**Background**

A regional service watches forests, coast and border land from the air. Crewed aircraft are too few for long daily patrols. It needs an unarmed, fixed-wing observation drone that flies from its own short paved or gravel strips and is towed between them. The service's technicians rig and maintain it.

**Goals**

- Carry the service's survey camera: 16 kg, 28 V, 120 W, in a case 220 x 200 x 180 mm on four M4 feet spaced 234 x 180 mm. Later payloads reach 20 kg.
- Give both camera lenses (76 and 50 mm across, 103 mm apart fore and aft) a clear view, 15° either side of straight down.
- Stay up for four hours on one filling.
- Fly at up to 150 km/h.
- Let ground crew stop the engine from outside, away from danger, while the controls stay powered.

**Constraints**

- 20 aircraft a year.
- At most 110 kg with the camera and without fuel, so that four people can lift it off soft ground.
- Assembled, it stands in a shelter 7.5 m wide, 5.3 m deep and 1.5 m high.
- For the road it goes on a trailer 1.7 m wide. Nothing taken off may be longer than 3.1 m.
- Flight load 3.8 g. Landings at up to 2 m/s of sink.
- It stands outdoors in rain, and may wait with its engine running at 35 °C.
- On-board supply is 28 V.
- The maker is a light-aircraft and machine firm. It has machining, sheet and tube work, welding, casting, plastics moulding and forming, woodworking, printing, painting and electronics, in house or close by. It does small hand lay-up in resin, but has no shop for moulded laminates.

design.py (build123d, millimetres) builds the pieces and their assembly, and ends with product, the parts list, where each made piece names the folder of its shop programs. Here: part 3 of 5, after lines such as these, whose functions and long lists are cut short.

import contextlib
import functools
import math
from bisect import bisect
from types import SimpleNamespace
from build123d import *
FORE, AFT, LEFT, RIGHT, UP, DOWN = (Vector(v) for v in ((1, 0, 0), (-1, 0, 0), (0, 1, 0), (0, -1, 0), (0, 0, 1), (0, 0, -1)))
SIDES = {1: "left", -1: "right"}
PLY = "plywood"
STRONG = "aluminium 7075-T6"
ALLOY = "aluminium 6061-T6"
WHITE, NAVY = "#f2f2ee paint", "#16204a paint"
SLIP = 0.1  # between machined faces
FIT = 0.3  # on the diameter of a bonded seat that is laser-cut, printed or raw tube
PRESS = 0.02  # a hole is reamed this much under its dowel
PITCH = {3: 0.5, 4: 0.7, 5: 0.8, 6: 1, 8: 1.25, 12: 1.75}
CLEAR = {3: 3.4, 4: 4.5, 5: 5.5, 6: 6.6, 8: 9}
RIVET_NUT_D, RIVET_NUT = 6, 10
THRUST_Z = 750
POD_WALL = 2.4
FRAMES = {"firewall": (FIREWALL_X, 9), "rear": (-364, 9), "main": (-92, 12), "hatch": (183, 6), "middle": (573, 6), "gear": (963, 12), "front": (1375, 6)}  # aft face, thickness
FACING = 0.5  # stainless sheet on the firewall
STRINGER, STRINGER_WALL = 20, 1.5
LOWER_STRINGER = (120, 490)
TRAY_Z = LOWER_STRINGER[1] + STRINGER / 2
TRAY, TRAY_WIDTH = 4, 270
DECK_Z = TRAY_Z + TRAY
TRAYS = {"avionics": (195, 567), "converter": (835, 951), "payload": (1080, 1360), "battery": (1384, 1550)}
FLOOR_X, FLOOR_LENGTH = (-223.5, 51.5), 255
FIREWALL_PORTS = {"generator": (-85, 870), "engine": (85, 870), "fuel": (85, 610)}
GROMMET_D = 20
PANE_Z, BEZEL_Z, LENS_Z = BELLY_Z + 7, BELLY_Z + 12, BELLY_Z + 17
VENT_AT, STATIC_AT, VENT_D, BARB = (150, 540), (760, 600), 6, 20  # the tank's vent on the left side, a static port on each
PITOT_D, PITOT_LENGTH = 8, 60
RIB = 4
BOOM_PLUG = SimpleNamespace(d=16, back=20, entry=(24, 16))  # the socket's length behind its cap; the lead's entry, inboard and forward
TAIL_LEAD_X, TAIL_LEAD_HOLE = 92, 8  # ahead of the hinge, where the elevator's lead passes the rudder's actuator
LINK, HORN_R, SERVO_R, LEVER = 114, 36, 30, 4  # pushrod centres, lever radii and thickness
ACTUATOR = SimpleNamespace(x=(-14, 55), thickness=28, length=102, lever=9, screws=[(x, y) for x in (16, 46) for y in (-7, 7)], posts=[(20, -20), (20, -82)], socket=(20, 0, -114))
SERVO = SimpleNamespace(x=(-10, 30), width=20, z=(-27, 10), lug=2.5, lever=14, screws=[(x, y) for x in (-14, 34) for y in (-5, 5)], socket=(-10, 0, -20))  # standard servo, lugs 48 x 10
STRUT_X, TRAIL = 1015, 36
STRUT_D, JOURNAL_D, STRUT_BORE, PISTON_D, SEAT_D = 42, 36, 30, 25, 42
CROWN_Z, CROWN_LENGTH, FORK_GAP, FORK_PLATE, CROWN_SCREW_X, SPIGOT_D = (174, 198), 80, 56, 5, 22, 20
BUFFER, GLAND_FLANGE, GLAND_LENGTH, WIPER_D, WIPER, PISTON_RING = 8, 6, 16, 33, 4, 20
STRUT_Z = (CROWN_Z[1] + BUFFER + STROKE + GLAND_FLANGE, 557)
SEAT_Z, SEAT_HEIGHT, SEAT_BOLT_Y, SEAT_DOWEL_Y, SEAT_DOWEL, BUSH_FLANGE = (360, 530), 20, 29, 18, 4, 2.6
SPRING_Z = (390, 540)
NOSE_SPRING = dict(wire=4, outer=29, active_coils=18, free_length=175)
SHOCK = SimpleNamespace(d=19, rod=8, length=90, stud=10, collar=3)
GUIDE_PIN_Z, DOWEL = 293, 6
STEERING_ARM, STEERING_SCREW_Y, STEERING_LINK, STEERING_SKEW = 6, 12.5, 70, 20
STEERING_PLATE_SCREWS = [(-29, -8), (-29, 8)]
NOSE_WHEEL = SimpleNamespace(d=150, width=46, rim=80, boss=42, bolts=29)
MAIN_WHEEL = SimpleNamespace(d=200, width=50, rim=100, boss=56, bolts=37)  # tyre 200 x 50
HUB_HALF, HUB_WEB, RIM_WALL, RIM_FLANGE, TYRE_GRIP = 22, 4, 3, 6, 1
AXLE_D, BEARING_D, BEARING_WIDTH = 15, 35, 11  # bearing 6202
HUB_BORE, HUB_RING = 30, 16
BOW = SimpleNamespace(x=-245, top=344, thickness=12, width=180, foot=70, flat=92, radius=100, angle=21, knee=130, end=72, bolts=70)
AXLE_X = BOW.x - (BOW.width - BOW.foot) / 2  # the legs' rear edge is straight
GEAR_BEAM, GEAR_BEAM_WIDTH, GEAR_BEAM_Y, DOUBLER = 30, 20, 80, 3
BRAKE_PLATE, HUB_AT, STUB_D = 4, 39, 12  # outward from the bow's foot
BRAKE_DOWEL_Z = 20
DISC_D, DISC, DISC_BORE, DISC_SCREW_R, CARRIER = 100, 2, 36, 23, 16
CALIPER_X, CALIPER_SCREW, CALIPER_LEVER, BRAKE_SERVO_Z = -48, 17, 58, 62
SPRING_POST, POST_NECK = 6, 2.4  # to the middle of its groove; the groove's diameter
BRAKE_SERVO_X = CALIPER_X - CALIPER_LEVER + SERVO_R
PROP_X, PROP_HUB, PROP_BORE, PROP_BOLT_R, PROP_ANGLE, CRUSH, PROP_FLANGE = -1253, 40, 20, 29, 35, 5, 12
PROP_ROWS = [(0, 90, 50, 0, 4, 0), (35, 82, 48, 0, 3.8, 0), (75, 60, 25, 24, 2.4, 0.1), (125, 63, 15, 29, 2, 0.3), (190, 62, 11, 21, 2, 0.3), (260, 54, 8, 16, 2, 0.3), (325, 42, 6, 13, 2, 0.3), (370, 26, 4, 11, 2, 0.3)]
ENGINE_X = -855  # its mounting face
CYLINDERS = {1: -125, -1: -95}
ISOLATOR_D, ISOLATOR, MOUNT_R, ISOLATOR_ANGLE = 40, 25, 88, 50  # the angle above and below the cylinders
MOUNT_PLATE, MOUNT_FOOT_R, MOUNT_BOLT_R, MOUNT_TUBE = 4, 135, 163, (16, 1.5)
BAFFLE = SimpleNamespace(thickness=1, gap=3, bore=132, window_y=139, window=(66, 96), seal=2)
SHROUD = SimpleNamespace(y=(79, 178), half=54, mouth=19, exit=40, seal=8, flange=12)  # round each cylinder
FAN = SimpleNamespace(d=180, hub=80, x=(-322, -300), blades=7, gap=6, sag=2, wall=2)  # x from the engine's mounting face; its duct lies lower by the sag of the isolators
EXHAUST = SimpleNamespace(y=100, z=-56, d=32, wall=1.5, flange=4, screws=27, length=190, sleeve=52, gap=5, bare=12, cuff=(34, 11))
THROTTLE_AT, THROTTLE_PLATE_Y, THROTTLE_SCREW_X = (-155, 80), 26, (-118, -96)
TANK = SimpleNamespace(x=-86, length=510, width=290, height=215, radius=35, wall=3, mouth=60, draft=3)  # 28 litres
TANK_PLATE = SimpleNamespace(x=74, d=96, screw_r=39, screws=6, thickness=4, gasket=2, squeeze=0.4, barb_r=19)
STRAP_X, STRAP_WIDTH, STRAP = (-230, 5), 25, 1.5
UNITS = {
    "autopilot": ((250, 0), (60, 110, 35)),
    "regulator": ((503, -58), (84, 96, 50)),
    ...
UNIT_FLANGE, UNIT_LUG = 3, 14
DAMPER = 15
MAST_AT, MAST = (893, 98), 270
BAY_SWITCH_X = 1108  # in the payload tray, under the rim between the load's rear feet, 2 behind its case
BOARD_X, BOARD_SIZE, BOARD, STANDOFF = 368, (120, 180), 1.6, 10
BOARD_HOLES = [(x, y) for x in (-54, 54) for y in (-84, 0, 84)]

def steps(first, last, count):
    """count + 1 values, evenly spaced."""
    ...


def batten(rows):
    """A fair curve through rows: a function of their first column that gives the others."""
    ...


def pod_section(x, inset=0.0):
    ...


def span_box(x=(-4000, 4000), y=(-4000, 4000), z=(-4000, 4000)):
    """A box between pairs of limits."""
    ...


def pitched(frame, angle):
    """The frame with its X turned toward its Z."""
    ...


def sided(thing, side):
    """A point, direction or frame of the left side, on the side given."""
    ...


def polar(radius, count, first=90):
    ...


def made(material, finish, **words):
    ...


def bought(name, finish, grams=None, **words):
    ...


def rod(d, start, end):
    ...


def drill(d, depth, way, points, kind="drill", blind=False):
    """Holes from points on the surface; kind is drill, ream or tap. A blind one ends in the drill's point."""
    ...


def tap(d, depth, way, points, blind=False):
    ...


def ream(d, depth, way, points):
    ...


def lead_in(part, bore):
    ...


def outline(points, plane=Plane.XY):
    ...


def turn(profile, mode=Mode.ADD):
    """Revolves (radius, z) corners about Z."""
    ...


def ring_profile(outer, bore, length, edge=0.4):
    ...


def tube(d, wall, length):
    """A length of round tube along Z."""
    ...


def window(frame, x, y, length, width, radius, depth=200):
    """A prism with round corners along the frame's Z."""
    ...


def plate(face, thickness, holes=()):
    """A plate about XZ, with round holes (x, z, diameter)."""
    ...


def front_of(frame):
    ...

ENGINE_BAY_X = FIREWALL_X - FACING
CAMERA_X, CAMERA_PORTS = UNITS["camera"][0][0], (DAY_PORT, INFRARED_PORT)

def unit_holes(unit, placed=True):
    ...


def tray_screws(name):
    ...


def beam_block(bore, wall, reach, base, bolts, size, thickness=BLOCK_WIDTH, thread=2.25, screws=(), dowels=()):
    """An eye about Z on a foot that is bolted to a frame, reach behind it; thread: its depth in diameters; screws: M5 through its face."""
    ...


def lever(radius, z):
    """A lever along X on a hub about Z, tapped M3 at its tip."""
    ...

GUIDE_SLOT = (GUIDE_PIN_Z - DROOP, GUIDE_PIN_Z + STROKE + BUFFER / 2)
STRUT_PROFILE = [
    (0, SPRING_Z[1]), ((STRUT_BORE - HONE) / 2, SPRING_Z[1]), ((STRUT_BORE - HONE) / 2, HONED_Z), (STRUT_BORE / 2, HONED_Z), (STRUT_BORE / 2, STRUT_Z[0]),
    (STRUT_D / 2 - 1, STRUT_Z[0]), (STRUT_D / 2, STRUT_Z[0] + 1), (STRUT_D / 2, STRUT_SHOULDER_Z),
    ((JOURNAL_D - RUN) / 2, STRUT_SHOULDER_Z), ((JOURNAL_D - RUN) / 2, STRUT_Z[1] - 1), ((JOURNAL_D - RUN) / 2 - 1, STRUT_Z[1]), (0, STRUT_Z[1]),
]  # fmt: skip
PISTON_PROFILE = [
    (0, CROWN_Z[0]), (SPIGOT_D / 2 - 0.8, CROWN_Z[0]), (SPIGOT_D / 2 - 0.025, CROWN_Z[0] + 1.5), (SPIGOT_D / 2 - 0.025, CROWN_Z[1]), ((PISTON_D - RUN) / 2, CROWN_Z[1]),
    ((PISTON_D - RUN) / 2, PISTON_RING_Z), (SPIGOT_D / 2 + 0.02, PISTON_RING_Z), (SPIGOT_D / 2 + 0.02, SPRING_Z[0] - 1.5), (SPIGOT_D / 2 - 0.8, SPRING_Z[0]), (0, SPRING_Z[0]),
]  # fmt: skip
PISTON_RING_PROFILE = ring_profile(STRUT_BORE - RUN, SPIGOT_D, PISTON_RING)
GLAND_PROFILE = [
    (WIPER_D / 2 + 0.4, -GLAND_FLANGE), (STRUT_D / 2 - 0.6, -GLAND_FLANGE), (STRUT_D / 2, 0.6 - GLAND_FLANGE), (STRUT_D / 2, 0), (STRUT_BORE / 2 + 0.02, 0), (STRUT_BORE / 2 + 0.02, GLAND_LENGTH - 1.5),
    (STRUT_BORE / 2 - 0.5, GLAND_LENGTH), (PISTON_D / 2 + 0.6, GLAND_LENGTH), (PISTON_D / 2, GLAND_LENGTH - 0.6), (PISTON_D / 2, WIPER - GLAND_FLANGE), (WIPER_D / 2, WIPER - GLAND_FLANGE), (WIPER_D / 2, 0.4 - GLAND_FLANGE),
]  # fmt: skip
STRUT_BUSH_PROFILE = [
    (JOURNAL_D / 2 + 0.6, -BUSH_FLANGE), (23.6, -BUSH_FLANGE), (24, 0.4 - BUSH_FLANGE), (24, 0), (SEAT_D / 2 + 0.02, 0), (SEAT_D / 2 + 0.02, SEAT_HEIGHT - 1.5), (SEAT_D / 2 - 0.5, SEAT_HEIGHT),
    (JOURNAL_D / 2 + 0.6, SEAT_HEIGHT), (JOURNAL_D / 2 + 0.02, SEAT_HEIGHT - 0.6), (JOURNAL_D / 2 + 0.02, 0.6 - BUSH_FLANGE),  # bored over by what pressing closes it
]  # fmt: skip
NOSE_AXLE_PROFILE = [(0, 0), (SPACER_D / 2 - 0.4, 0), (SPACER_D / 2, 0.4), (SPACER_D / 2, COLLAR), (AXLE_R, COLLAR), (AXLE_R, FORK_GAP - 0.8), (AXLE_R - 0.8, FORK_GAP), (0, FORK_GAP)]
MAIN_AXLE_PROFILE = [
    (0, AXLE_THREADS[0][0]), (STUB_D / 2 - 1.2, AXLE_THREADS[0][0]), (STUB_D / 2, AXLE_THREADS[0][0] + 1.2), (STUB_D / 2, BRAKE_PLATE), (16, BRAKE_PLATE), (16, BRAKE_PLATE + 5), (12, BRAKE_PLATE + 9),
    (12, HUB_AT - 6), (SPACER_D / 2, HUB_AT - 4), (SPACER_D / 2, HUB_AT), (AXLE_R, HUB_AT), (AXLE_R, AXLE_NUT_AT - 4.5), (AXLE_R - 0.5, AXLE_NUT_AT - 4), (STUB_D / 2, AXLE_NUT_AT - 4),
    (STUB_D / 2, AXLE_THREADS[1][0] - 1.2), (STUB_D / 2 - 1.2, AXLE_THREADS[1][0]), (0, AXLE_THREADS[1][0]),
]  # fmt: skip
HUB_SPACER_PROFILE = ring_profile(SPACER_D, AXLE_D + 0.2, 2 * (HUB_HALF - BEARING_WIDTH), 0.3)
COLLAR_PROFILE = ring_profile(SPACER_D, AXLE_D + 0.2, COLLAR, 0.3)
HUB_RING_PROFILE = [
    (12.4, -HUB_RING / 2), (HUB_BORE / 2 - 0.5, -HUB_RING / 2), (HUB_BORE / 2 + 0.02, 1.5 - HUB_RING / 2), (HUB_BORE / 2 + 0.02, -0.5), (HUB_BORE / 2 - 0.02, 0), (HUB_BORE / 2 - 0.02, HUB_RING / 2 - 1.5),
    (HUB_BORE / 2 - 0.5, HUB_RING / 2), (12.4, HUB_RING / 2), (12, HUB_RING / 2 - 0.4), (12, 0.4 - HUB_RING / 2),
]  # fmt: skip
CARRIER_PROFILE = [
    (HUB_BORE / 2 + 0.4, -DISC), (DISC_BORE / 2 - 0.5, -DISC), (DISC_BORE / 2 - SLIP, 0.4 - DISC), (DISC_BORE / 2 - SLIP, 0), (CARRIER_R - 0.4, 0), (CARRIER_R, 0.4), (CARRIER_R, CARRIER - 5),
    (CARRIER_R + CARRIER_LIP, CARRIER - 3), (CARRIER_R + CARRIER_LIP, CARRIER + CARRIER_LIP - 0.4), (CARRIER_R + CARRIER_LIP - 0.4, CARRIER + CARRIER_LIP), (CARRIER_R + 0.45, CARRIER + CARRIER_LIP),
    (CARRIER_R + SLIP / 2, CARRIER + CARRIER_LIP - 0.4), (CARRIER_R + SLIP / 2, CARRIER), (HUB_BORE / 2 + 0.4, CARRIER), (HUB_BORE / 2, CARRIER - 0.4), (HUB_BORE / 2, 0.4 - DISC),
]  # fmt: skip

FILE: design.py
@made(STRONG, "black anodised aluminium")
def make_nose_strut():
    """Turns in two bushes; the piston slides in it on a bronze gland and a bronze ring, greased, and is steered by a pin in two slots."""
    with BuildPart() as part:
        turn(STRUT_PROFILE)
        with BuildSketch(Plane.XZ):
            SlotCenterPoint((0, sum(GUIDE_SLOT) / 2), (0, GUIDE_SLOT[0]), DOWEL + SLIP)
        extrude(amount=STRUT_D, both=True, mode=Mode.SUBTRACT)
        drill(CLEAR[6], STRUT_Z[1] - SPRING_Z[1], DOWN, [(0, 0, STRUT_Z[1])])
        tap(5, 12, DOWN, [(0, side * STEERING_SCREW_Y, STRUT_Z[1]) for side in SIDES], blind=True)
    return part.part


@made("alloy steel 42CrMo4", "chrome")
def make_nose_piston():
    with BuildPart() as part:
        turn(PISTON_PROFILE)
        ream(DOWEL - PRESS, PISTON_D, RIGHT, [(0, PISTON_D / 2, GUIDE_PIN_Z)])
        drill(DOWEL, SPIGOT_D + 1, RIGHT, [(0, SPIGOT_D / 2, sum(CROWN_Z) / 2)])
        tap(6, SHOCK.stud + 2, DOWN, [(0, 0, SPRING_Z[0])], blind=True)
    return part.part


@made("phosphor bronze", "bronze")
def make_piston_ring():
    """Pressed on the piston's head; the spring stands on it."""
    with BuildPart() as part:
        turn(PISTON_RING_PROFILE)
    return part.part


@made("phosphor bronze", "bronze")
def make_strut_gland():
    with BuildPart() as part:
        turn(GLAND_PROFILE)
    return part.part


@bought("rod wiper 25 x 33 x 4 in a steel case", "black rubber", 5)
def make_rod_wiper():
    with BuildPart() as part:
        turn([(PISTON_D / 2, 0), (WIPER_D / 2 + 0.02, 0), (WIPER_D / 2 + 0.02, WIPER), (PISTON_D / 2 + 1.5, WIPER), (PISTON_D / 2, 1)])
    return part.part


@bought("rubber buffer ring 42 x 24 x 8, NBR", "black rubber", 9, material="rubber NBR")
def make_nose_buffer():
    with BuildPart() as part:
        turn(ring_profile(STRUT_D, PISTON_D - 1, BUFFER, 1))
    return part.part


@bought("rubber sleeve 41.5 x 1 x 80, NBR", "black rubber", 12, material="rubber NBR")
def make_slot_sleeve():
    """Stretched over the guide slots, it keeps the grease in and the grit out."""
    with BuildPart() as part:
        tube(STRUT_D + 1.5, 1, 80)
    return part.part


SHOCK_NAME = "hydraulic damper 8/19, stroke 64, 600 N s/m both ways, M6 studs"
SHOCK_STUD = STRUT_Z[1] - SPRING_Z[1] + 10


@bought(SHOCK_NAME, "black paint", 75, threads=[{"male": True, "d": 6, "pitch": PITCH[6], "from": [0, 0, 0], "to": [0, 0, -SHOCK.stud]}])
def make_shock_body():
    with BuildPart() as part:
        turn([(0, -SHOCK.stud), (3, -SHOCK.stud), (3, 0), (SHOCK.d / 2, 0), (SHOCK.d / 2, SHOCK.length), (0, SHOCK.length)])
        add(rod(SHOCK.rod + 0.06, (0, 0, 3), (0, 0, SHOCK.length)), mode=Mode.SUBTRACT)
    return part.part


@bought(SHOCK_NAME, "chrome", 40, threads=[{"male": True, "d": 6, "pitch": PITCH[6], "from": [0, 0, 0], "to": [0, 0, SHOCK_STUD]}])
def make_shock_rod():
    with BuildPart() as part:
        turn([(0, -SHOCK.length), (SHOCK.rod / 2, -SHOCK.length), (SHOCK.rod / 2, -SHOCK.collar), (7, -SHOCK.collar), (7, 0), (3, 0), (3, SHOCK_STUD), (0, SHOCK_STUD)])
    return part.part


@bought("coiled spring pin ISO 8750 6 x 40", "stainless steel", 6)
def make_spring_pin():
    with BuildPart() as part:
        turn(ring_profile(DOWEL + 0.04, 3.4, 40))
    return part.part


@made("spring steel", "steel")
def make_nose_spring():
    # 9.3 N/mm: 140 N fully out, 235 N standing, 695 N on the buffer. It is drawn as the sleeve that its coils fill
    with BuildPart() as part:
        tube(NOSE_SPRING["outer"], NOSE_SPRING["wire"], SPRING_Z[1] - SPRING_Z[0])
    return part.part


@made("phosphor bronze", "bronze")
def make_strut_bush():
    with BuildPart() as part:
        turn(STRUT_BUSH_PROFILE)
    return part.part


def strut_seat(screws=()):
    return beam_block(SEAT_D, 7, STRUT_X - front_of("gear") - DOUBLER, 26, SEAT_BOLT_Y, 6, SEAT_HEIGHT, 2.5, screws, (-SEAT_DOWEL_Y, SEAT_DOWEL_Y))


@made(ALLOY, "aluminium")
def make_strut_seat():
    return strut_seat()


@made(ALLOY, "aluminium")
def make_steering_seat():
    return strut_seat(STEERING_PLATE_SCREWS)


def seat_holes(y):
    return [(side * y, z + SEAT_HEIGHT / 2) for z in SEAT_Z for side in SIDES]


@made(STRONG, "aluminium")
def make_strut_doubler():
    """Both seats are dowelled to it, which holds their bushes in line."""
    with BuildPart() as part:
        with BuildSketch(Plane.YZ):
            with Locations((0, (sum(SEAT_Z) + SEAT_HEIGHT) / 2)):
                RectangleRounded(2 * SEAT_BOLT_Y + 20, SEAT_Z[1] - SEAT_Z[0] + SEAT_HEIGHT, 5)
                RectangleRounded(2 * SEAT_BOLT_Y - 14, SEAT_Z[1] - SEAT_Z[0] - 2 * SEAT_HEIGHT, 12, mode=Mode.SUBTRACT)
            with Locations(seat_holes(SEAT_BOLT_Y)):
                Circle(CLEAR[6] / 2, mode=Mode.SUBTRACT)
        extrude(amount=DOUBLER)
        ream(SEAT_DOWEL + SLIP, DOUBLER, FORE, [(0, y, z) for y, z in seat_holes(SEAT_DOWEL_Y)])
    return part.part


STEERING_TIP, STEERING_SHAFT = (reach.rotate(Axis.Z, STEERING_SKEW) for reach in (FORE * HORN_R, RIGHT * STEERING_LINK))  # from the strut's axis
STEERING_ACTUATOR = Plane(Vector(STRUT_X, 0, SEAT_Z[1] + SEAT_HEIGHT) + STEERING_SHAFT, x_dir=AFT)


@made(STRONG, "aluminium")
def make_steering_plate():
    """Lies on the upper seat, round its bush; the steering actuator hangs under it."""
    with BuildPart() as part:
        with BuildSketch() as plan:
            Polygon((-36, 30), (-36, -84), (38, -84), (38, -44), (30, -20), (30, 30), align=None)
            fillet(plan.vertices(), 8)
            Circle((SEAT_D + FIT) / 2, mode=Mode.SUBTRACT)
            with Locations(STEERING_PLATE_SCREWS):
                Circle(CLEAR[5] / 2, mode=Mode.SUBTRACT)
            with Locations(STEERING_SHAFT):
                SlotCenterPoint((20, 0), (0, 0), 13, mode=Mode.SUBTRACT)
                with Locations([(-x, y) for x, y in ACTUATOR.screws]):
                    Circle(CLEAR[4] / 2, mode=Mode.SUBTRACT)
        extrude(amount=RIB)
    return part.part


@made(STRONG, "aluminium")
def make_steering_arm():
    """It also hangs the strut from the upper bush, with 0.4 of end float."""
    with BuildPart() as part:
        with BuildSketch():
            Circle(23)
            SlotCenterPoint(STEERING_TIP / 2, STEERING_TIP, 14)
            Circle(7, mode=Mode.SUBTRACT)
        extrude(amount=STEERING_ARM)
        drill(CLEAR[5], STEERING_ARM, DOWN, [(0, side * STEERING_SCREW_Y, STEERING_ARM) for side in SIDES])
        tap(3, STEERING_ARM, DOWN, [STEERING_TIP + UP * STEERING_ARM])
    return part.part


@made(ALLOY, "black anodised aluminium")
def make_fork_crown():
    height = CROWN_Z[1] - CROWN_Z[0]
    with BuildPart() as part:
        with BuildSketch():
            RectangleRounded(CROWN_LENGTH, FORK_GAP, 8)
            Circle(SPIGOT_D / 2, mode=Mode.SUBTRACT)
        extrude(amount=height)
        lead_in(part, SPIGOT_D)
        drill(DOWEL, FORK_GAP, RIGHT, [(0, FORK_GAP / 2, height / 2)])
        for side in SIDES:
            tap(6, 13, RIGHT * side, [(k * CROWN_SCREW_X, side * FORK_GAP / 2, height / 2) for k in SIDES], blind=True)
    return part.part


@made(STRONG, "black anodised aluminium")
def make_fork_leg():
    axle, edge = (-TRAIL, NOSE_WHEEL.d / 2), CROWN_SCREW_X + 10
    with BuildPart() as part:
        with BuildSketch(Plane.XZ) as side:
            Polygon((edge, CROWN_Z[1]), (-edge, CROWN_Z[1]), (-edge, CROWN_Z[0]), (-14, 150), (-18, 120), (axle[0] - 10, axle[1] + 8), (axle[0] + 8, axle[1] - 10), (16, 108), align=None)
            fillet(side.vertices().filter_by(lambda v: v.Y > 100), 6)
            with Locations(axle):
                Circle(14)
                Circle(8.2 / 2, mode=Mode.SUBTRACT)
            with Locations([(k * CROWN_SCREW_X, sum(CROWN_Z) / 2) for k in SIDES]):
                Circle(CLEAR[6] / 2, mode=Mode.SUBTRACT)
        extrude(amount=FORK_PLATE / 2, both=True)
    return part.part


@made("stainless steel 303", "stainless steel")
def make_nose_axle():
    with BuildPart() as part:
        turn(NOSE_AXLE_PROFILE)
        tap(8, 13, UP, [(0, 0, 0)], blind=True)
        tap(8, 13, DOWN, [(0, 0, FORK_GAP)], blind=True)
    return part.part


@made("alloy steel 42CrMo4", "zinc steel")
def make_main_axle():
    with BuildPart() as part:
        turn(MAIN_AXLE_PROFILE)
    return part.part


@made(ALLOY, "aluminium")
def make_hub_spacer():
    with BuildPart() as part:
        turn(HUB_SPACER_PROFILE)
    return part.part


@made(ALLOY, "aluminium")
def make_hub_ring():
    """Pressed into one rim half, it centres the other."""
    with BuildPart() as part:
        turn(HUB_RING_PROFILE)
    return part.part


@made(ALLOY, "aluminium")
def make_axle_collar():
    with BuildPart() as part:
        turn(COLLAR_PROFILE)
    return part.part


def hub_profile(wheel):
    rim, seat, floor, bore = wheel.rim / 2, BEARING_D / 2 - 0.008, HUB_HALF - BEARING_WIDTH, HUB_BORE / 2
    return [
        (bore + 0.5, 0), (rim - 0.5, 0), (rim, 0.5), (rim, HUB_HALF - RIM_WALL), (rim + RIM_FLANGE, HUB_HALF - RIM_WALL), (rim + RIM_FLANGE, HUB_HALF - 0.5), (rim + RIM_FLANGE - 0.5, HUB_HALF),
        (seat + 0.5, HUB_HALF), (seat, HUB_HALF - 0.5), (seat, floor), (bore, floor), (bore, 0.5),
    ]  # fmt: skip


def hub_half(wheel):
    """Half of a split rim; two are bolted together inside the tyre."""
    turn(hub_profile(wheel))
    turn([(wheel.boss / 2, HUB_WEB), (wheel.rim / 2 - RIM_WALL, HUB_WEB), (wheel.rim / 2 - RIM_WALL, HUB_HALF), (wheel.boss / 2, HUB_HALF)], Mode.SUBTRACT)
    drill(CLEAR[4], HUB_WEB, UP, polar(wheel.bolts, 3))


@made(ALLOY, "aluminium")
def make_nose_hub_half():
    with BuildPart() as part:
        hub_half(NOSE_WHEEL)
    return part.part


@made(ALLOY, "aluminium")
def make_main_hub_half():
    with BuildPart() as part:
        hub_half(MAIN_WHEEL)
        tap(4, 13, DOWN, [(x, y, HUB_HALF) for x, y in polar(DISC_SCREW_R, 3)], blind=True)
    return part.part


def tyre(wheel):
    """Drawn free: the rim stretches it, and the flanges squeeze its beads."""
    bead, seat, half = HUB_HALF - RIM_WALL + TYRE_GRIP, wheel.rim / 2 - TYRE_GRIP, wheel.width / 2
    shoulder = wheel.d / 2 - half
    with BuildPart() as part:
        with BuildSketch(Plane.XZ):
            with BuildLine():
                Polyline((shoulder, half), (seat + RIM_FLANGE + 2, bead), (seat, bead), (seat, -bead), (seat + RIM_FLANGE + 2, -bead), (shoulder, -half))
                ThreePointArc((shoulder, -half), (wheel.d / 2, 0), (shoulder, half))
            make_face()
        revolve(axis=Axis.Z)
    return part.part


@bought("foam-filled tyre 150 x 46", "black rubber", 300, material="rubber")
def make_nose_tyre():
    return tyre(NOSE_WHEEL)


@bought("foam-filled tyre 200 x 50", "black rubber", 600, material="rubber")
def make_main_tyre():
    return tyre(MAIN_WHEEL)


BOW_BEND = BOW.radius + BOW.thickness / 2
BOW_SLOPE = math.radians(BOW.angle)
BOW_LEG = (BOW.top - BOW.thickness / 2 - BOW.knee - BOW_BEND) / math.sin(BOW_SLOPE)  # the straight between the bends
BOW_HIP_Y = BOW.flat + BOW_BEND * math.sin(BOW_SLOPE)
BOW_KNEE_Y = BOW_HIP_Y + BOW_LEG * math.cos(BOW_SLOPE)
BOW_FOOT_Y = BOW_KNEE_Y + BOW_BEND * (1 - math.sin(BOW_SLOPE)) + BOW.thickness / 2  # its outer face


def bow_face(radius):
    """Points along one face of the bow's left half; radius is that of its bends."""
    hip = Vector(BOW.flat, BOW.top - BOW.thickness - BOW.radius)
    knee = Vector(BOW_FOOT_Y - BOW.thickness - BOW.radius, BOW.knee)
    arcs = [[centre + Vector(math.sin(a), math.cos(a)) * radius for a in steps(a0, a1, 2)] for centre, a0, a1 in ((hip, 0, BOW_SLOPE), (knee, BOW_SLOPE, math.pi / 2))]
    return Vector(0, hip.Y + radius), *arcs, Vector(knee.X + radius, BOW.end)


@made(STRONG, WHITE)
def make_main_bow():
    """One leaf spring carries both main wheels."""
    axle_x, axle_z, toe = AXLE_X - BOW.x, MAIN_WHEEL.d / 2, BOW.foot - BOW.width / 2
    with BuildPart() as part:
        with BuildSketch(Plane.YZ):
            with BuildLine():
                faces = [bow_face(BOW.radius), bow_face(BOW.radius + BOW.thickness)]
                for middle, hip, knee, end in faces:
                    Line(middle, hip[0])
                    ThreePointArc(*hip)
                    Line(hip[2], knee[0])
                    ThreePointArc(*knee)
                    Line(knee[2], end)
                Line(faces[0][0], faces[1][0])
                Line(faces[0][3], faces[1][3])
            make_face()
        extrude(amount=BOW.width / 2, both=True)
        leg = Plane((0, hip[2].X, hip[2].Y), x_dir=FORE, z_dir=(0, math.sin(BOW_SLOPE), math.cos(BOW_SLOPE)))
        taper = [(BOW.width / 2, 0), (toe, BOW_LEG), (toe, BOW_LEG + 20), (BOW.width, BOW_LEG + 20), (BOW.width, 0)]
        extrude(outline(taper, leg), 2 * BOW.thickness, both=True, mode=Mode.SUBTRACT)
        add(span_box((toe, BOW.width), (BOW_KNEE_Y + 10, 600)), mode=Mode.SUBTRACT)
        mirror(about=Plane.XZ)
        drill(CLEAR[8], BOW.thickness, DOWN, [(k * BOW.bolts, side * GEAR_BEAM_Y, BOW.top) for k in SIDES for side in SIDES])
        for side in SIDES:
            drill(STUB_D + 0.2, BOW.thickness, RIGHT * side, [(axle_x, side * BOW_FOOT_Y, axle_z)])
            ream(DOWEL - PRESS, BOW.thickness, RIGHT * side, [(axle_x, side * BOW_FOOT_Y, axle_z + BRAKE_DOWEL_Z)])
    return part.part


GEAR_BEAM_X = front_of("rear") + DOUBLER
GEAR_BEAM_LENGTH = FRAMES["main"][0] - DOUBLER - GEAR_BEAM_X


@made(STRONG, "aluminium")
def make_gear_doubler():
    """Bonded to a frame, it takes the gear beams' bolts in bearing."""
    with BuildPart() as part:
        with BuildSketch(Plane.YZ):
            with Locations((0, 9)):
                RectangleRounded(2 * (GEAR_BEAM_Y + GEAR_BEAM_WIDTH), 48, 14)
            with Locations([(side * GEAR_BEAM_Y, 0) for side in SIDES]):
                Circle((8 + FIT) / 2, mode=Mode.SUBTRACT)
        extrude(amount=DOUBLER)
    return part.part


@made(ALLOY, "aluminium")
def make_gear_beam():
    with BuildPart() as part:
        with BuildSketch(Plane.YZ):
            Rectangle(GEAR_BEAM_WIDTH, GEAR_BEAM)
        extrude(amount=GEAR_BEAM_LENGTH)
        tap(8, 22, FORE, [(0, 0, 0)], blind=True)
        tap(8, 22, AFT, [(GEAR_BEAM_LENGTH, 0, 0)], blind=True)
        tap(8, 20, UP, [(BOW.x + k * BOW.bolts - GEAR_BEAM_X, 0, -GEAR_BEAM / 2) for k in SIDES], blind=True)
    return part.part


def servo_seat(frame, thickness):
    """The opening and four tapped holes for a servo whose lugs lie on the frame."""
    add(window(frame, sum(SERVO.x) / 2, 0, SERVO.x[1] - SERVO.x[0] + 0.6, SERVO.width + 0.6, 1, 20), mode=Mode.SUBTRACT)
    tap(3, thickness, -frame.z_dir, [frame.from_local_coords(screw) for screw in SERVO.screws])


@made(STRONG, "aluminium")
def make_brake_plate():
    """Clamped under the axle's flange and dowelled; carries the caliper and its servo."""
    with BuildPart() as part:
        with BuildSketch(Plane.XZ) as side:
            Polygon((20, -20), (20, 32), (-32, 40), (-32, BRAKE_SERVO_Z + 18), (-100, BRAKE_SERVO_Z + 18), (-100, 42), (-66, 26), (-66, -28), (-30, -28), align=None)
            fillet(side.vertices(), 6)
        holes = [(0, 0, STUB_D + 0.9), (0, BRAKE_DOWEL_Z, DOWEL + 0.2), (CALIPER_X, 0, 16), *((CALIPER_X, k * CALIPER_SCREW, CLEAR[5]) for k in SIDES)]
        plate(side.sketch, BRAKE_PLATE, holes)
        add(span_box((CALIPER_X - 30, CALIPER_X), z=(-6, 6)), mode=Mode.SUBTRACT)
        servo_seat(Plane((BRAKE_SERVO_X, -BRAKE_PLATE / 2, BRAKE_SERVO_Z), x_dir=FORE, z_dir=RIGHT), BRAKE_PLATE)
    return part.part


@made("stainless steel 420", "stainless steel")
def make_brake_disc():
    with BuildPart() as part:
        with BuildSketch():
            Circle(DISC_D / 2)
            Circle(DISC_BORE / 2, mode=Mode.SUBTRACT)
            with Locations(polar(DISC_SCREW_R, 3)):
                Circle(CLEAR[4] / 2, mode=Mode.SUBTRACT)
            with Locations(polar(44, 12) + polar(37, 12, 15)):
                Circle(2, mode=Mode.SUBTRACT)
        extrude(amount=DISC)
    return part.part


@made(ALLOY, "aluminium")
def make_disc_carrier():
    """Its lip centres it on the hub's boss, and its spigot centres the disc."""
    with BuildPart() as part:
        turn(CARRIER_PROFILE)
        drill(CLEAR[4], CARRIER, UP, polar(DISC_SCREW_R, 3))
    return part.part


CALIPER_NAME = "mechanical disc brake caliper with ball ramp, adjustable pads and return spring"


@bought(CALIPER_NAME, "aluminium", 130)
def make_caliper():
    disc = HUB_AT - CARRIER - DISC - BRAKE_PLATE
    with BuildPart() as part:
        with BuildSketch():
            RectangleRounded(34, 48, 5)
        extrude(amount=28)
        add(span_box((-4, 20), z=(disc - 0.3, disc + DISC + 0.3)), mode=Mode.SUBTRACT)
        add(rod(10.06, (0, 0, 0), (0, 0, 13)), mode=Mode.SUBTRACT)
        add(rod(18.2, (0, 0, 8.9), (0, 0, 13)), mode=Mode.SUBTRACT)
        tap(5, 10, UP, [(0, k * CALIPER_SCREW, 0) for k in SIDES], blind=True)
    return part.part


@bought(CALIPER_NAME, "stainless steel", 30)
def make_caliper_lever():
    with BuildPart() as part:
        add(rod(10, (0, 0, -BRAKE_PLATE - 12.9), (0, 0, SERVO.lever)))
        add(rod(18, (0, 0, -BRAKE_PLATE - 12.9), (0, 0, -BRAKE_PLATE - 9)))  # ball ramp, behind the pad
        lever(CALIPER_LEVER, SERVO.lever)
    return part.part


@bought("extension spring 1.4 x 9, 2.3 N/mm, initial tension 2 N, free length 64 inside its loops", "stainless steel", 10, material="stainless steel 304")
def make_brake_spring():
    # 3 N with the brake off, 66 N with it on. Its close-wound coils are drawn as a sleeve
    with BuildPart() as part:
        turn([(3.1, 6), (4.5, 6), (4.5, BRAKE_SERVO_Z - 6), (3.1, BRAKE_SERVO_Z - 6)])
        for end, way in ((0, 1), (BRAKE_SERVO_Z, -1)):
            add(Solid.make_torus(3.8, 0.7, Plane((0, 0, end + way * (3.09 - POST_NECK / 2)), z_dir=LEFT)))
            add(rod(1.6, (0, -3.8, end + way * 6.2), (0, 3.8, end + way * 6.2)))
    return part.part


@bought("spring anchor post 5 x 8 with groove, M3 stud", "stainless steel", 1, threads=[{"male": True, "d": 3, "pitch": PITCH[3], "from": [0, 0, 0], "to": [0, 0, -LEVER]}])
def make_spring_post():
    with BuildPart() as part:
        groove = [(2.5, SPRING_POST - 1), (POST_NECK / 2, SPRING_POST - 1), (POST_NECK / 2, SPRING_POST + 1), (2.5, SPRING_POST + 1)]
        turn([(0, -LEVER), (1.5, -LEVER), (1.5, 0), (2.5, 0), *groove, (2.5, SPRING_POST + 2), (0, SPRING_POST + 2)])
    return part.part


def bow_clips(side):
    """Two places under a leg of the bow, X along it."""
    _, (*_, hip), (knee, *_), _ = bow_face(BOW.radius)
    along = Vector(0, math.cos(BOW_SLOPE), -math.sin(BOW_SLOPE))
    return [sided(Plane((AXLE_X - 12, at.X, at.Y), x_dir=along, z_dir=along.cross(FORE)), side) for at in (hip + (knee - hip) * share for share in (0.25, 0.85))]


@bought("adhesive cable clip 19 x 19 for a 3 mm lead", "white plastic", 1, material="PA6")
def make_cable_clip():
    with BuildPart() as part:
        add([span_box((-9.5, 9.5), (-9.5, 9.5), (0, 1.5)), span_box((-4, 4), (-4, 4), (0, 7.5))])
        add(rod(3.6, (-5, 0, 4), (5, 0, 4)), mode=Mode.SUBTRACT)
    return part.part


# ======== Power plant
ENGINE_NAME = "fan-cooled two-stroke flat twin engine 274 cm3, 18 kW at 7500 rpm on stub stacks, fuel injected, with cylinder shrouds and generator 28 V 1200 W"

PROP_FACE = PROP_X + PROP_HUB / 2 - ENGINE_X
ISOLATORS = [spot for side in SIDES for spot in polar(MOUNT_R, 2, side * ISOLATOR_ANGLE)]
BAFFLE_X = ENGINE_X + ISOLATOR
MOUNT_RING_X = BAFFLE_X + BAFFLE.thickness
MOUNT_LEG = Vector(ENGINE_BAY_X - MOUNT_RING_X - 2 * MOUNT_PLATE, MOUNT_FOOT_R - MOUNT_R, 0)  # forward, outward
THROTTLE_SERVO = Plane((THROTTLE_AT[0] + LINK, THROTTLE_PLATE_Y + TRAY, THROTTLE_AT[1]), x_dir=AFT, z_dir=LEFT)


def about_crank(profile, mode=Mode.ADD):
    revolve(outline(profile), Axis.X, mode=mode)


def cylinder_shroud(side, x):
    """A sheet-metal duct from the baffle's window, closely round the fins, to a slot behind them."""
    with BuildPart() as part:
        for wall, mode in ((0, Mode.ADD), (1, Mode.SUBTRACT)):
            inner, outer, half = side * (SHROUD.y[0] + wall), side * (SHROUD.y[1] - wall), SHROUD.half - wall
            add([rod(2 * half, (x, inner, 0), (x, outer, 0)), span_box((x, SHROUD.mouth - wall), (inner, outer), (-half, half))], mode=mode)
        add(window(Plane.YZ.offset(SHROUD.mouth - 1.5), side * BAFFLE.window_y, 0, *(size + 2 * SHROUD.flange for size in BAFFLE.window), 12, 1.5))
        add(window(Plane.YZ.offset(SHROUD.mouth), side * BAFFLE.window_y, 0, *BAFFLE.window, 12, 4), mode=Mode.SUBTRACT)
        add(span_box((x - SHROUD.half, x), (inner, outer), (-SHROUD.exit / 2, SHROUD.exit / 2)), mode=Mode.SUBTRACT)
    return part.part


@bought(ENGINE_NAME, "aluminium", 5750)
def make_engine():
    throttle_x, throttle_z = THROTTLE_AT
    fins = [corner for y in range(66, 166, 10) for corner in ((36, y), (52, y), (52, y + 3), (36, y + 3))]
    with BuildPart() as part:
        about_crank([(0, 0), (0, 55), (-185, 55), (-205, 36), (-325, 26), (-325, 0)])
        with BuildSketch(Plane.YZ):
            for side in SIDES:
                SlotCenterToCenter(2 * MOUNT_R, ISOLATOR_D, rotation=side * ISOLATOR_ANGLE)
        extrude(amount=-8)
        for side, x in CYLINDERS.items():
            add(cylinder_shroud(side, x))
            barrel = [(0, 30), (36, 30), *fins, (36, 168), (11, 174), (11, 196), (0, 196)]
            revolve(outline([(x + r, side * y) for r, y in barrel]), Axis((x, 0, 0), LEFT))
            add(window(Plane.XY.offset(EXHAUST.z + 14), x, side * EXHAUST.y, 70, 42, 8, 14))
            add(rod(EXHAUST.d - 2 * EXHAUST.wall, (x, side * EXHAUST.y, EXHAUST.z), (x, side * EXHAUST.y, -20)), mode=Mode.SUBTRACT)
            tap(6, 14, UP, [(x + k * EXHAUST.screws, side * EXHAUST.y, EXHAUST.z) for k in SIDES], blind=True)
        add(span_box((throttle_x - 22, throttle_x + 22), (-22, 22), (40, 98)))  # throttle body
        add(Solid.make_cone(33, 27, 32, Plane((throttle_x, 0, 98))))  # air filter
        add(span_box((THROTTLE_SCREW_X[0] - 8, THROTTLE_SCREW_X[1] + 8), (8, THROTTLE_PLATE_Y), (40, throttle_z + 10)))
        add(rod(8.06, (throttle_x, -15, throttle_z), (throttle_x, 22, throttle_z)), mode=Mode.SUBTRACT)
        add(rod(12.4, (throttle_x, -15, throttle_z), (throttle_x, -12.9, throttle_z)), mode=Mode.SUBTRACT)
        add(rod(25.06, (1, 0, 0), (-326, 0, 0)), mode=Mode.SUBTRACT)
        tap(4, 10, RIGHT, [(x, THROTTLE_PLATE_Y, throttle_z) for x in THROTTLE_SCREW_X], blind=True)
        drill(CLEAR[8], 8, AFT, [(0, y, z) for y, z in ISOLATORS])
    return part.part


@bought(ENGINE_NAME, "steel", 1570)
def make_crankshaft():
    with BuildPart() as part:
        about_crank([(40, 0), (40, 12.5), (-325.1, 12.5), (-325.1, 20), (PROP_FACE + PROP_FLANGE, 20), (PROP_FACE + PROP_FLANGE, 38), (PROP_FACE, 38), (PROP_FACE, PROP_BORE / 2 - 0.1), (PROP_FACE - 30, PROP_BORE / 2 - 0.1), (PROP_FACE - 30, 0)])
        tap(6, PROP_FLANGE, FORE, [Vector(PROP_FACE, 0, 0) + PROP_FRAME.from_local_coords(bolt) - PROP_FRAME.origin for bolt in PROP_BOLTS])
    return part.part


@bought(ENGINE_NAME, "copper", 1000)
def make_generator_stator():
    with BuildPart() as part:
        about_crank([(0, 16), (0, 30), (6, 30), (6, 54), (30, 54), (30, 16)])
    return part.part


@bought(ENGINE_NAME, "blackened steel", 800)
def make_generator_rotor():
    with BuildPart() as part:
        about_crank([(33, 12.5), (40, 12.5), (40, 60), (37, 63), (10, 63), (10, 55), (33, 55)])
    return part.part


@bought(ENGINE_NAME, "black anodised aluminium", 190)
def make_cooling_fan():
    """Keyed to the crankshaft. At full power it draws 0.18 m3/s against 450 Pa, which carries off 10 kW, standing as in flight."""
    rear, front = FAN.x
    with BuildPart() as blade:
        for radius, chord, angle in ((FAN.hub / 2 - 4, 26, 45), (FAN.d / 2 + 2, 46, 22)):
            with BuildSketch(Plane(((rear + front) / 2, 0, radius))):
                SlotOverall(chord, 2, rotation=90 - angle)
        loft()
    with BuildPart() as part:
        add([blade.part.rotate(Axis.X, angle) for angle in steps(0, 360, FAN.blades)[:-1]])
        about_crank([(rear - 8, 20), (rear - 8, FAN.hub / 2), (front, FAN.hub / 2), (front, 20)])
        about_crank([(rear - 5, 0), (rear - 5, FAN.hub / 2 - 2), (front, FAN.hub / 2 - 2), (front, 0)], Mode.SUBTRACT)
        about_crank([(rear, FAN.d / 2), (rear, FAN.d), (front, FAN.d), (front, FAN.d / 2)], Mode.SUBTRACT)
    return part.part


@bought(ENGINE_NAME, "brass", 30)
def make_throttle_lever():
    end = -THROTTLE_PLATE_Y - TRAY - 14.9
    with BuildPart() as part:
        add(rod(8, (0, 0, end), (0, 0, SERVO.lever)))
        add(rod(12, (0, 0, end), (0, 0, end + 1.9)))  # retaining collar
        lever(SERVO_R, SERVO.lever)
    return part.part


@made(ALLOY, "aluminium")
def make_throttle_plate():
    rear, front = THROTTLE_SCREW_X[0] - 9, THROTTLE_SERVO.origin.X + 22
    with BuildPart() as part:
        with BuildSketch(Plane.XZ.offset(-THROTTLE_PLATE_Y)):
            with Locations(((rear + front) / 2, THROTTLE_AT[1])):
                RectangleRounded(front - rear, 34, 5)
            with Locations([(x, THROTTLE_AT[1]) for x in THROTTLE_SCREW_X]):
                Circle(CLEAR[4] / 2, mode=Mode.SUBTRACT)
        extrude(amount=-TRAY)
        servo_seat(THROTTLE_SERVO, TRAY)
    return part.part


@made("mild steel S235", "black paint")
def make_mount_ring():
    with BuildPart() as part:
        with BuildSketch():
            Circle(MOUNT_R + 16)
            Circle(MOUNT_R - 16, mode=Mode.SUBTRACT)
            with Locations(ISOLATORS):
                Circle(CLEAR[8] / 2, mode=Mode.SUBTRACT)
        extrude(amount=MOUNT_PLATE)
    return part.part


MOUNT_MITRE = math.degrees(math.atan2(MOUNT_LEG.Y, MOUNT_LEG.X))


@made("mild steel S235", "black paint")
def make_mount_leg():
    normal = pitched(Plane.XY, MOUNT_MITRE).z_dir
    with BuildPart() as part:
        with BuildSketch(Plane.XY.offset(-10)):
            Circle(MOUNT_TUBE[0] / 2)
            Circle(MOUNT_TUBE[0] / 2 - MOUNT_TUBE[1], mode=Mode.SUBTRACT)
        extrude(amount=MOUNT_LEG.length + 20)
        split(bisect_by=Plane((0, 0, 0), z_dir=normal))
        split(bisect_by=Plane((0, 0, MOUNT_LEG.length), z_dir=-normal))
    return part.part


@made("mild steel S235", "black paint")
def make_mount_foot():
    with BuildPart() as part:
        with BuildSketch():
            SlotCenterPoint(((MOUNT_FOOT_R - MOUNT_BOLT_R) / 2, 0), (0, 0), 32)
            Circle(CLEAR[8] / 2, mode=Mode.SUBTRACT)
        extrude(amount=MOUNT_PLATE)
    return part.part


@made(ALLOY, "aluminium")
def make_cooling_baffle():
    """Parts the cowl, so that all the air that the fan draws passes the generator and both cylinders' shrouds."""
    with BuildPart() as part:
        extrude(Pos(-BAFFLE_X, 0, -THRUST_Z) * pod_section(BAFFLE_X, POD_WALL + BAFFLE.gap), BAFFLE.thickness, dir=FORE)
        with BuildSketch(Plane.YZ):
            Circle(BAFFLE.bore / 2)
            with Locations([(side * BAFFLE.window_y, 0) for side in SIDES]):
                RectangleRounded(*BAFFLE.window, 12)
            with Locations(ISOLATORS):
                Circle(CLEAR[8] / 2)
            with Locations([(y, z - THRUST_Z) for y, z in FIREWALL_PORTS.values()]):
                Circle(GROMMET_D / 2)
        extrude(amount=BAFFLE.thickness, mode=Mode.SUBTRACT)
    return part.part


@made("rubber NBR", "black rubber")
def make_baffle_seal():
    """Bonded round the baffle's cool face; drawn free, the cowl presses its edge."""
    with BuildPart() as part:
        for inset, mode in ((POD_WALL - 0.4, Mode.ADD), (POD_WALL + BAFFLE.gap + 10, Mode.SUBTRACT)):
            extrude(Pos(-MOUNT_RING_X, 0, -THRUST_Z) * pod_section(MOUNT_RING_X, inset), BAFFLE.seal, dir=FORE, mode=mode)
    return part.part


@made("silicone", "#a8432a rubber")
def make_shroud_seal():
    """Soft silicone, drawn free: the shroud squeezes it by a quarter, and can still move with the engine."""
    width, height = BAFFLE.window
    with BuildPart() as part:
        with BuildSketch(Plane.YZ):
            RectangleRounded(width + 2 * SHROUD.flange, height + 2 * SHROUD.flange, 24)
            RectangleRounded(width, height, 12, mode=Mode.SUBTRACT)
        extrude(amount=SHROUD.seal)
    return part.part


@bought("pair of wedge-locking washers M6, 10.8 x 2", "stainless steel", 1)
def make_wedge_washer():
    with BuildPart() as part:
        tube(10.8, 2.15, 2)
    return part.part


@bought("rubber isolator 40 x 25, 60 Shore A, 390 N/mm along and 65 N/mm across, tapped M8 at both ends", "black rubber", 85)
def make_isolator():
    with BuildPart() as part:
        r = ISOLATOR_D / 2
        turn([(0, 0), (r, 0), (r, ISOLATOR), (0, ISOLATOR)])
        tap(8, 10, UP, [(0, 0, 0)])
        tap(8, 10, DOWN, [(0, 0, ISOLATOR)])
    return part.part


@made("stainless steel 304", "stainless steel")
def make_exhaust_flange():
    with BuildPart() as part:
        with BuildSketch():
            RectangleRounded(2 * EXHAUST.screws + 20, 44, 12)
            Circle(EXHAUST.d / 2 - EXHAUST.wall, mode=Mode.SUBTRACT)
            with Locations([(k * EXHAUST.screws, 0) for k in SIDES]):
                Circle(CLEAR[6] / 2, mode=Mode.SUBTRACT)
        extrude(amount=EXHAUST.flange)
    return part.part


@made("stainless steel 304", "stainless steel")
def make_exhaust_stack():
    with BuildPart() as part:
        tube(EXHAUST.d, EXHAUST.wall, EXHAUST.length)
    return part.part


SLEEVE_CUFF_AT = EXHAUST.length - EXHAUST.bare - EXHAUST.cuff[1] - 2


@bought("exhaust insulating sleeve 32 x 52 x 176, silica wool in stainless foil, 900 C", "stainless steel", 55)
def make_exhaust_sleeve():
    """Pushed on; a hose clip holds its cuff."""
    d, length = EXHAUST.cuff
    with BuildPart() as part:
        turn(ring_profile(EXHAUST.sleeve, EXHAUST.d, SLEEVE_CUFF_AT, 2))
        tube(d, (d - EXHAUST.d) / 2, SLEEVE_CUFF_AT + length)
    return part.part


@bought("worm-drive hose clip 25 to 40, band 9, stainless", "stainless steel", 18)
def make_hose_clip():
    d = EXHAUST.cuff[0]
    with BuildPart() as part:
        tube(d + 1.4, 0.7, 9)
        add(span_box((d / 2 + 0.1, d / 2 + 8), (-7, 7), (0, 9)))
        add(rod(7, (d / 2 + 4, 7, 4.5), (d / 2 + 4, 12, 4.5)))
    return part.part


PROP_FRAME = Plane((PROP_X, 0, THRUST_Z), x_dir=(0, math.sin(math.radians(PROP_ANGLE)), math.cos(math.radians(PROP_ANGLE))), z_dir=AFT)
PROP_BOLTS = polar(PROP_BOLT_R, 6, 0)
prop_lines = batten([(-r, chord, thick, -angle, full, -bias) for r, chord, thick, angle, full, bias in PROP_ROWS[:0:-1]] + PROP_ROWS)


def prop_point(x, around):
    """The blade's surface at x along it, so many degrees round its section."""
    chord, thickness, angle, power, bias = prop_lines(x)
    c, s = math.cos(math.radians(around)), math.sin(math.radians(around))
    reach = (abs(c) ** max(power, 2) + abs(s) ** max(power, 2)) ** (-1 / max(power, 2))
    y, z, tilt = chord / 2 * reach * c, thickness / 2 * reach * s * (1 + bias * c), math.radians(angle)
    return Vector(x, y * math.cos(tilt) + z * math.sin(tilt), z * math.cos(tilt) - y * math.sin(tilt))


def prop_section(x, count=16):
    faces = []
    for first in (0, 180):
        tangents = [(prop_point(x, edge + 0.01) - prop_point(x, edge - 0.01)) * (9000 / count) for edge in (first, first + 180)]
        faces.append(Edge.make_spline([prop_point(x, around) for around in steps(first, first + 180, count)], tangents, parameters=list(range(count + 1)), scale=False))
    return Face(Wire(faces))


@made("beech", "beech")
def make_propeller():
    tip = PROP_ROWS[-1][0]
    with BuildPart() as part:
        loft([prop_section(x) for x in steps(-tip, tip, 40)])
        add(span_box(z=(-PROP_HUB / 2, PROP_HUB / 2)), mode=Mode.INTERSECT)
        drill(PROP_BORE, PROP_HUB, DOWN, [(0, 0, PROP_HUB / 2)])
        drill(CLEAR[6], PROP_HUB, DOWN, [(x, y, PROP_HUB / 2) for x, y in PROP_BOLTS])
    return part.part


@made(STRONG, "aluminium")
def make_crush_plate():
    with BuildPart() as part:
        with BuildSketch():
            Circle(PROP_BOLT_R + 10)
            Circle(PROP_BORE / 2, mode=Mode.SUBTRACT)
            with Locations(PROP_BOLTS):
                Circle(CLEAR[6] / 2, mode=Mode.SUBTRACT)
        extrude(amount=CRUSH)
    return part.part


TANK_Z = DECK_Z + TANK.height / 2
TANK_TOP = Plane((TANK_PLATE.x, 0, TANK_Z + TANK.height / 2))
TANK_SCREWS = polar(TANK_PLATE.screw_r, TANK_PLATE.screws, 0)
TANK_LID = TANK_TOP.offset(TANK_PLATE.gasket - TANK_PLATE.squeeze)
TANK_PORTS = dict(zip(("vent", "filler", "feed", "return", "level"), polar(TANK_PLATE.barb_r, 5, 0)))


def tank_body(inset=0.0):
    """The tank about its middle, drafted both ways from the parting."""
    lean = math.tan(math.radians(TANK.draft))
    half = TANK.height / 2 - inset
    with BuildPart() as part:
        for z in (-half, 0, half):
            with BuildSketch(Plane.XY.offset(z)):
                less = inset + abs(z) * lean
                RectangleRounded(TANK.length - 2 * less, TANK.width - 2 * less, TANK.radius + 20 - less)
        loft(ruled=True)
        fillet([edge for face in part.faces().filter_by(Plane.XY) for edge in face.edges()], TANK.radius - inset)
    return part.part


@made("HDPE", "#e8e4d0 plastic")
def make_fuel_tank():
    """Its only opening is on top, above the fuel."""
    mouth = Vector(TANK_PLATE.x - TANK.x, 0, TANK.height / 2)
    with BuildPart() as part:
        add(tank_body())
        add(tank_body(TANK.wall), mode=Mode.SUBTRACT)
        drill(TANK.mouth, TANK.wall + 1, DOWN, [mouth])
        drill(RIVET_NUT_D, TANK.wall + 1, DOWN, [mouth + Vector(screw) for screw in TANK_SCREWS])
    return part.part


@made("rubber FKM", "black rubber")
def make_tank_gasket():
    """Drawn free: the plate squeezes it by a fifth."""
    with BuildPart() as part:
        with BuildSketch():
            Circle(TANK_PLATE.d / 2)
            Circle(TANK.mouth / 2, mode=Mode.SUBTRACT)
            with Locations(TANK_SCREWS):
                Circle(CLEAR[4] / 2, mode=Mode.SUBTRACT)
        extrude(amount=TANK_PLATE.gasket)
    return part.part


@bought("fuel tank plate 96, six bolts on 78, with felt clunk pickup, return, roll-over vent valve, filler barb and level sender", "aluminium", 190)
def make_tank_plate():
    # The clunk on its hose and the sender's probe hang inside the tank, and are left out
    with BuildPart() as part:
        add(rod(TANK_PLATE.d, (0, 0, 0), (0, 0, TANK_PLATE.thickness)))
        add([rod(8 if port == "filler" else VENT_D, (x, y, -10), (x, y, BARB)) for port, (x, y) in TANK_PORTS.items()])
        drill(CLEAR[4], TANK_PLATE.thickness, UP, TANK_SCREWS)
    return part.part


@bought("closed-end rivet nut M4 x 14 for plastics, fuel tight", "stainless steel", 2)
def make_tank_nut():
    # The wide collar that setting raises behind the wall is left out
    with BuildPart() as part:
        add(rod(RIVET_NUT_D + 0.04, (0, 0, 0), (0, 0, -14)))
        tap(4, 12, DOWN, [(0, 0, 0)])
    return part.part


@bought("webbing strap 25 mm with cam buckle", "black fabric", 70, material="fabric")
def make_tank_strap():
    """Round the tank, and under its floor and the stringers."""
    lean, under = math.tan(math.radians(TANK.draft)), TRAY_Z - STRINGER - TANK_Z
    with BuildPart() as part:
        with BuildSketch(Plane.YZ) as band:
            half = [(LOWER_STRINGER[0] + STRINGER / 2 + 1, under), (TRAY_WIDTH / 2 + 0.5, -TANK.height / 2 - TRAY), (TANK.width / 2 - 70 * lean, -70), (TANK.width / 2, 0), (TANK.width / 2 - TANK.height / 2 * lean, TANK.height / 2)]
            Polygon(*half, *((-y, z) for y, z in reversed(half)), align=None)
            fillet(band.vertices().group_by(Axis.Y)[-1], TANK.radius)
            inside = band.sketch_local
            offset(amount=STRAP)
            add(inside, mode=Mode.SUBTRACT)
        extrude(amount=STRAP_WIDTH / 2, both=True)
        with Locations((0, 0, TANK.height / 2 + 4)):
            Box(STRAP_WIDTH + 6, 36, 6)
    return part.part


# ======== Equipment
def tray(name, units, openings):
    """An equipment tray on the lower stringers; openings: (x, y, length, width)."""
    x0, x1 = TRAYS[name]
    with BuildSketch(Plane.XY.offset(TRAY_Z)) as plan:
        with Locations(((x0 + x1) / 2, 0)):
            RectangleRounded(x1 - x0, TRAY_WIDTH, 8)
        with Locations(tray_screws(name)):
            Circle(CLEAR[4] / 2, mode=Mode.SUBTRACT)
        for x, y, length, width in openings:
            with Locations((x, y)):
                RectangleRounded(length, width, 10, mode=Mode.SUBTRACT)
    extrude(plan.sketch, TRAY)
    tap(4, TRAY, DOWN, [(x, y, DECK_Z) for unit in units for x, y in unit_holes(unit)])


@made(ALLOY, "aluminium")
def make_avionics_tray():
    with BuildPart() as part:
        tray("avionics", ("autopilot", "regulator", "radio"), [(250, 0, 44, 190), (BOARD_X, 0, 84, 190), (503, 0, 70, 190)])
        tap(3, TRAY, DOWN, [(BOARD_X + x, y, DECK_Z) for x, y in BOARD_HOLES])
    return part.part


@made(ALLOY, "aluminium")
def make_battery_tray():
    with BuildPart() as part:
        tray("battery", ["battery"], [(*UNITS["battery"][0], 96, 170)])
    return part.part


@made(ALLOY, "aluminium")
def make_converter_tray():
    with BuildPart() as part:
        tray("converter", ["converter"], [(MAST_AT[0], 16, 88, 124)])
        tap(6, TRAY, DOWN, [(*MAST_AT, DECK_Z)])
    return part.part


@made(ALLOY, "aluminium")
def make_payload_tray():
    with BuildPart() as part:
        tray("payload", ["camera"], [(CAMERA_X, 0, 200, 190)])
        drill(6 + FIT, TRAY, DOWN, [(BAY_SWITCH_X, 0, DECK_Z)])
    return part.part


@made(PLY, "plywood")
def make_tank_floor():
    with BuildPart() as part:
        with BuildSketch():
            RectangleRounded(FLOOR_LENGTH, TRAY_WIDTH, 8)
            with GridLocations(110, 100, 2, 2):
                Circle(25, mode=Mode.SUBTRACT)
        extrude(amount=TRAY)
    return part.part


@made("FR4", "green plastic")
def make_power_board():
    with BuildPart() as part:
        with BuildSketch():
            Rectangle(*BOARD_SIZE)
            with Locations(BOARD_HOLES):
                Circle(1.6, mode=Mode.SUBTRACT)
        extrude(amount=BOARD)
    return part.part


def unit_socket(unit, index):
    """The mouth of a socket on top of a case: 0 and 1 at its rear, 2 and 3 at its front."""
    length, width, height = UNITS[unit][1]
    return Vector((length / 2 - 13) * (1 if index > 1 else -1), (width / 2 - 13) * (1 if index % 2 else -1), height + 8)


def case(unit, sockets, fins=0):
    """A flanged case with keyed sockets on its lid."""
    length, width, height = UNITS[unit][1]
    add(window(Plane.XY.offset(UNIT_FLANGE / 2), 0, 0, length + 2 * UNIT_LUG, width, 4, UNIT_FLANGE / 2))
    add(window(Plane.XY.offset(height / 2), 0, 0, length, width, 6, height / 2))
    for mouth in (unit_socket(unit, index) for index in sockets):
        add(rod(14, mouth, mouth + DOWN * 9))
    for y in steps(-width / 2 + 26, width / 2 - 26, fins - 1) if fins else ():
        add(span_box((6 - length / 2, length / 2 - 6), (y - 1, y + 1), (height, height + 8)))
    drill(CLEAR[4], UNIT_FLANGE, UP, unit_holes(unit, placed=False))


@bought("autopilot 28 V 8 W with two supply inputs, inertial sensors, air data and satellite receiver", "dark grey paint", 300)
def make_autopilot():
    with BuildPart() as part:
        case("autopilot", range(4))
    return part.part


@bought("generator regulator and battery charger 28 V 1200 W", "black anodised aluminium", 750)
def make_regulator():
    with BuildPart() as part:
        case("regulator", (0, 1), 6)
    return part.part


@bought("command and video radio 28 V 30 W with whip aerial", "aluminium", 450)
def make_radio():
    with BuildPart() as part:
        case("radio", (0, 1, 3), 6)
        add(rod(8, unit_socket("radio", 3), unit_socket("radio", 3) + UP * 200))
    return part.part


@bought("lithium-ion battery 7S 25.9 V 40 Ah with protection board and thermistor", "#23408e plastic", 6500)
def make_battery():
    with BuildPart() as part:
        case("battery", (0, 1))
    return part.part


@bought("servo converter 28 V to 7.4 V 20 A", "black anodised aluminium", 120)
def make_converter():
    with BuildPart() as part:
        case("converter", [0])
    return part.part


@bought("downward-looking survey camera 28 V 120 W, daylight and infrared lenses, stabilised inside its case", "dark grey paint", 16000)
def make_camera():
    with BuildPart() as part:
        case("camera", (0, 1), 8)
        face = LENS_Z - DECK_Z - DAMPER
        for port in CAMERA_PORTS:
            add(rod(port.lens, (port.x, 0, 0), (port.x, 0, face)))
            add(Solid.make_cone(port.lens / 2 - 6, port.lens / 2 - 10, 6, Plane((port.x, 0, face))), mode=Mode.SUBTRACT)
    return part.part


@bought("engine controller 28 V 60 W with ignition and CAN", "black anodised aluminium", 400)
def make_engine_controller():
    with BuildPart() as part:
        case("controller", range(4))
    return part.part


@bought("self-priming fuel pump 28 V 25 W, 3 bar, with shut-off valve, filter, and a pressure regulator that returns to the tank", "aluminium", 380)
def make_fuel_pump():
    with BuildPart() as part:
        case("pump", range(4))
        add(rod(30, (-30, 0, UNITS["pump"][1][2]), (30, 0, UNITS["pump"][1][2])))
    return part.part


@bought("header tank 0.4 l with air-trapping membrane pickup", "#e8e4d0 plastic", 130)
def make_header_tank():
    """Feeds the pump for a minute while the clunk lies dry."""
    with BuildPart() as part:
        case("header", (0, 3))
    return part.part


@bought("satellite aerial and compass on a mast, M6 stud", "black plastic", 160, threads=[{"male": True, "d": 6, "pitch": PITCH[6], "from": [0, 0, 0], "to": [0, 0, -8]}])
def make_satellite_aerial():
    with BuildPart() as part:
        turn([(0, -8), (3, -8), (3, 0), (11, 0), (11, 8), (5, 12), (5, MAST - 18), (35, MAST - 18), (35, MAST - 8), (24, MAST), (0, MAST)])
    return part.part


@bought("flush pitot port 8 x 60 with hose barb 3", "stainless steel", 15)
def make_pitot_port():
    with BuildPart() as part:
        turn([(0.8, 0), (PITOT_D / 2, 0), (PITOT_D / 2, PITOT_LENGTH - 10), (1.5, PITOT_LENGTH - 10), (1.5, PITOT_LENGTH), (0.8, PITOT_LENGTH)])
    return part.part


@bought("flush static port 6 with two hose barbs 3 and a drain cap", "aluminium", 3)
def make_static_port():
    with BuildPart() as part:
        turn([(0, -POD_WALL), (VENT_D / 2, -POD_WALL), (VENT_D / 2, 0), (8, 0.1), (8, 2), (VENT_D / 2, 2), (VENT_D / 2, BARB / 2 + 3), (0, BARB / 2 + 3)])
        for d, mode in ((3, Mode.ADD), (1.6, Mode.SUBTRACT)):
            add(rod(d, (-BARB / 2, 0, BARB / 2), (BARB / 2, 0, BARB / 2)), mode=mode)
        add(rod(1, (0, 0, -POD_WALL), (0, 0, BARB / 2)), mode=Mode.SUBTRACT)
    return part.part


DAMPER_STUD = [{"male": True, "d": 4, "pitch": PITCH[4], "from": [0, 0, 0], "to": [0, 0, -6]}]


def damper(d):
    with BuildPart() as part:
        turn([(0, -6), (2, -6), (2, 0), (d / 2, 0), (d / 2, DAMPER), (0, DAMPER)])
        tap(4, 7, DOWN, [(0, 0, DAMPER)])
    return part.part


@bought("rubber damper 20 x 15, 100 N/mm, with interlocked ends that hold if the rubber fails, M4 stud and M4 socket", "black rubber", 14, threads=DAMPER_STUD)
def make_damper():
    """Four carry the camera, at 25 Hz."""
    return damper(20)


@bought("silicone gel damper 12 x 15, 1.2 N/mm, M4 stud and M4 socket", "#7fa8c9 rubber", 4, threads=DAMPER_STUD)
def make_gel_damper():
    """Four carry the autopilot, at 20 Hz; the engine fires at 90 to 125 Hz in flight."""
    return damper(12)


@bought("hexagon spacer M3 x 10, male and female", "brass", 2, threads=[{"male": True, "d": 3, "pitch": PITCH[3], "from": [0, 0, 0], "to": [0, 0, -6]}])
def make_board_spacer():
    with BuildPart() as part:
        with BuildSketch():
            RegularPolygon(2.75, 6, major_radius=False)
        extrude(amount=STANDOFF)
        add(rod(3, (0, 0, -6), (0, 0, 0)))
        tap(3, 8, DOWN, [(0, 0, STANDOFF)])
    return part.part


@bought("flush fuel vent 6 with hose barb", "aluminium", 3)
def make_fuel_vent():
    with BuildPart() as part:
        turn([(1.5, -POD_WALL), (VENT_D / 2, -POD_WALL), (VENT_D / 2, 0), (8, 0.1), (8, 2), (VENT_D / 2, 2), (VENT_D / 2, BARB - 4), (2.3, BARB), (1.5, BARB)])
    return part.part


def grommet(wall, bore, hole=GROMMET_D):
    with BuildPart() as part:
        r = hole / 2
        turn([(bore / 2, -2), (r + 1, -2), (r + 1, 0), (r, 0), (r, wall), (r + 1, wall), (r + 1, wall + 2), (bore / 2, wall + 2)])
    return part.part


@bought("firewall grommet 20 x 8", "black rubber", 4, material="silicone")
def make_firewall_grommet():
    return grommet(FRAMES["firewall"][1] + FACING, 8)


@bought("grommet 20 x 14 for 4 mm plate", "black rubber", 2, material="rubber")
def make_rib_grommet():
    return grommet(RIB, 14)


@bought("grommet 8 x 5 for 4 mm plate", "black rubber", 1, material="rubber")
def make_fin_grommet():
    return grommet(RIB, 5, TAIL_LEAD_HOLE)


@bought("grommet 20 x 8 for 1 mm sheet", "black rubber", 2, material="silicone")
def make_baffle_grommet():
    return grommet(BAFFLE.thickness, 8)


def fine_thread(male, d, pitch, start, end):
    return [{"male": male, "d": d, "pitch": pitch, "from": [0, 0, start], "to": [0, 0, end]}]


@bought("panel socket M12, keyed, 4 poles 5 A", "stainless steel", 18, threads=fine_thread(True, 12, 1, 2, 10))
def make_boom_socket():
    r = BOOM_PLUG.d / 2
    with BuildPart() as part:
        turn([(0, -BOOM_PLUG.back), (r, -BOOM_PLUG.back), (r, 0), (r + 2, 0), (r + 2, 2), (6, 2), (6, 10), (0, 10)])
    return part.part
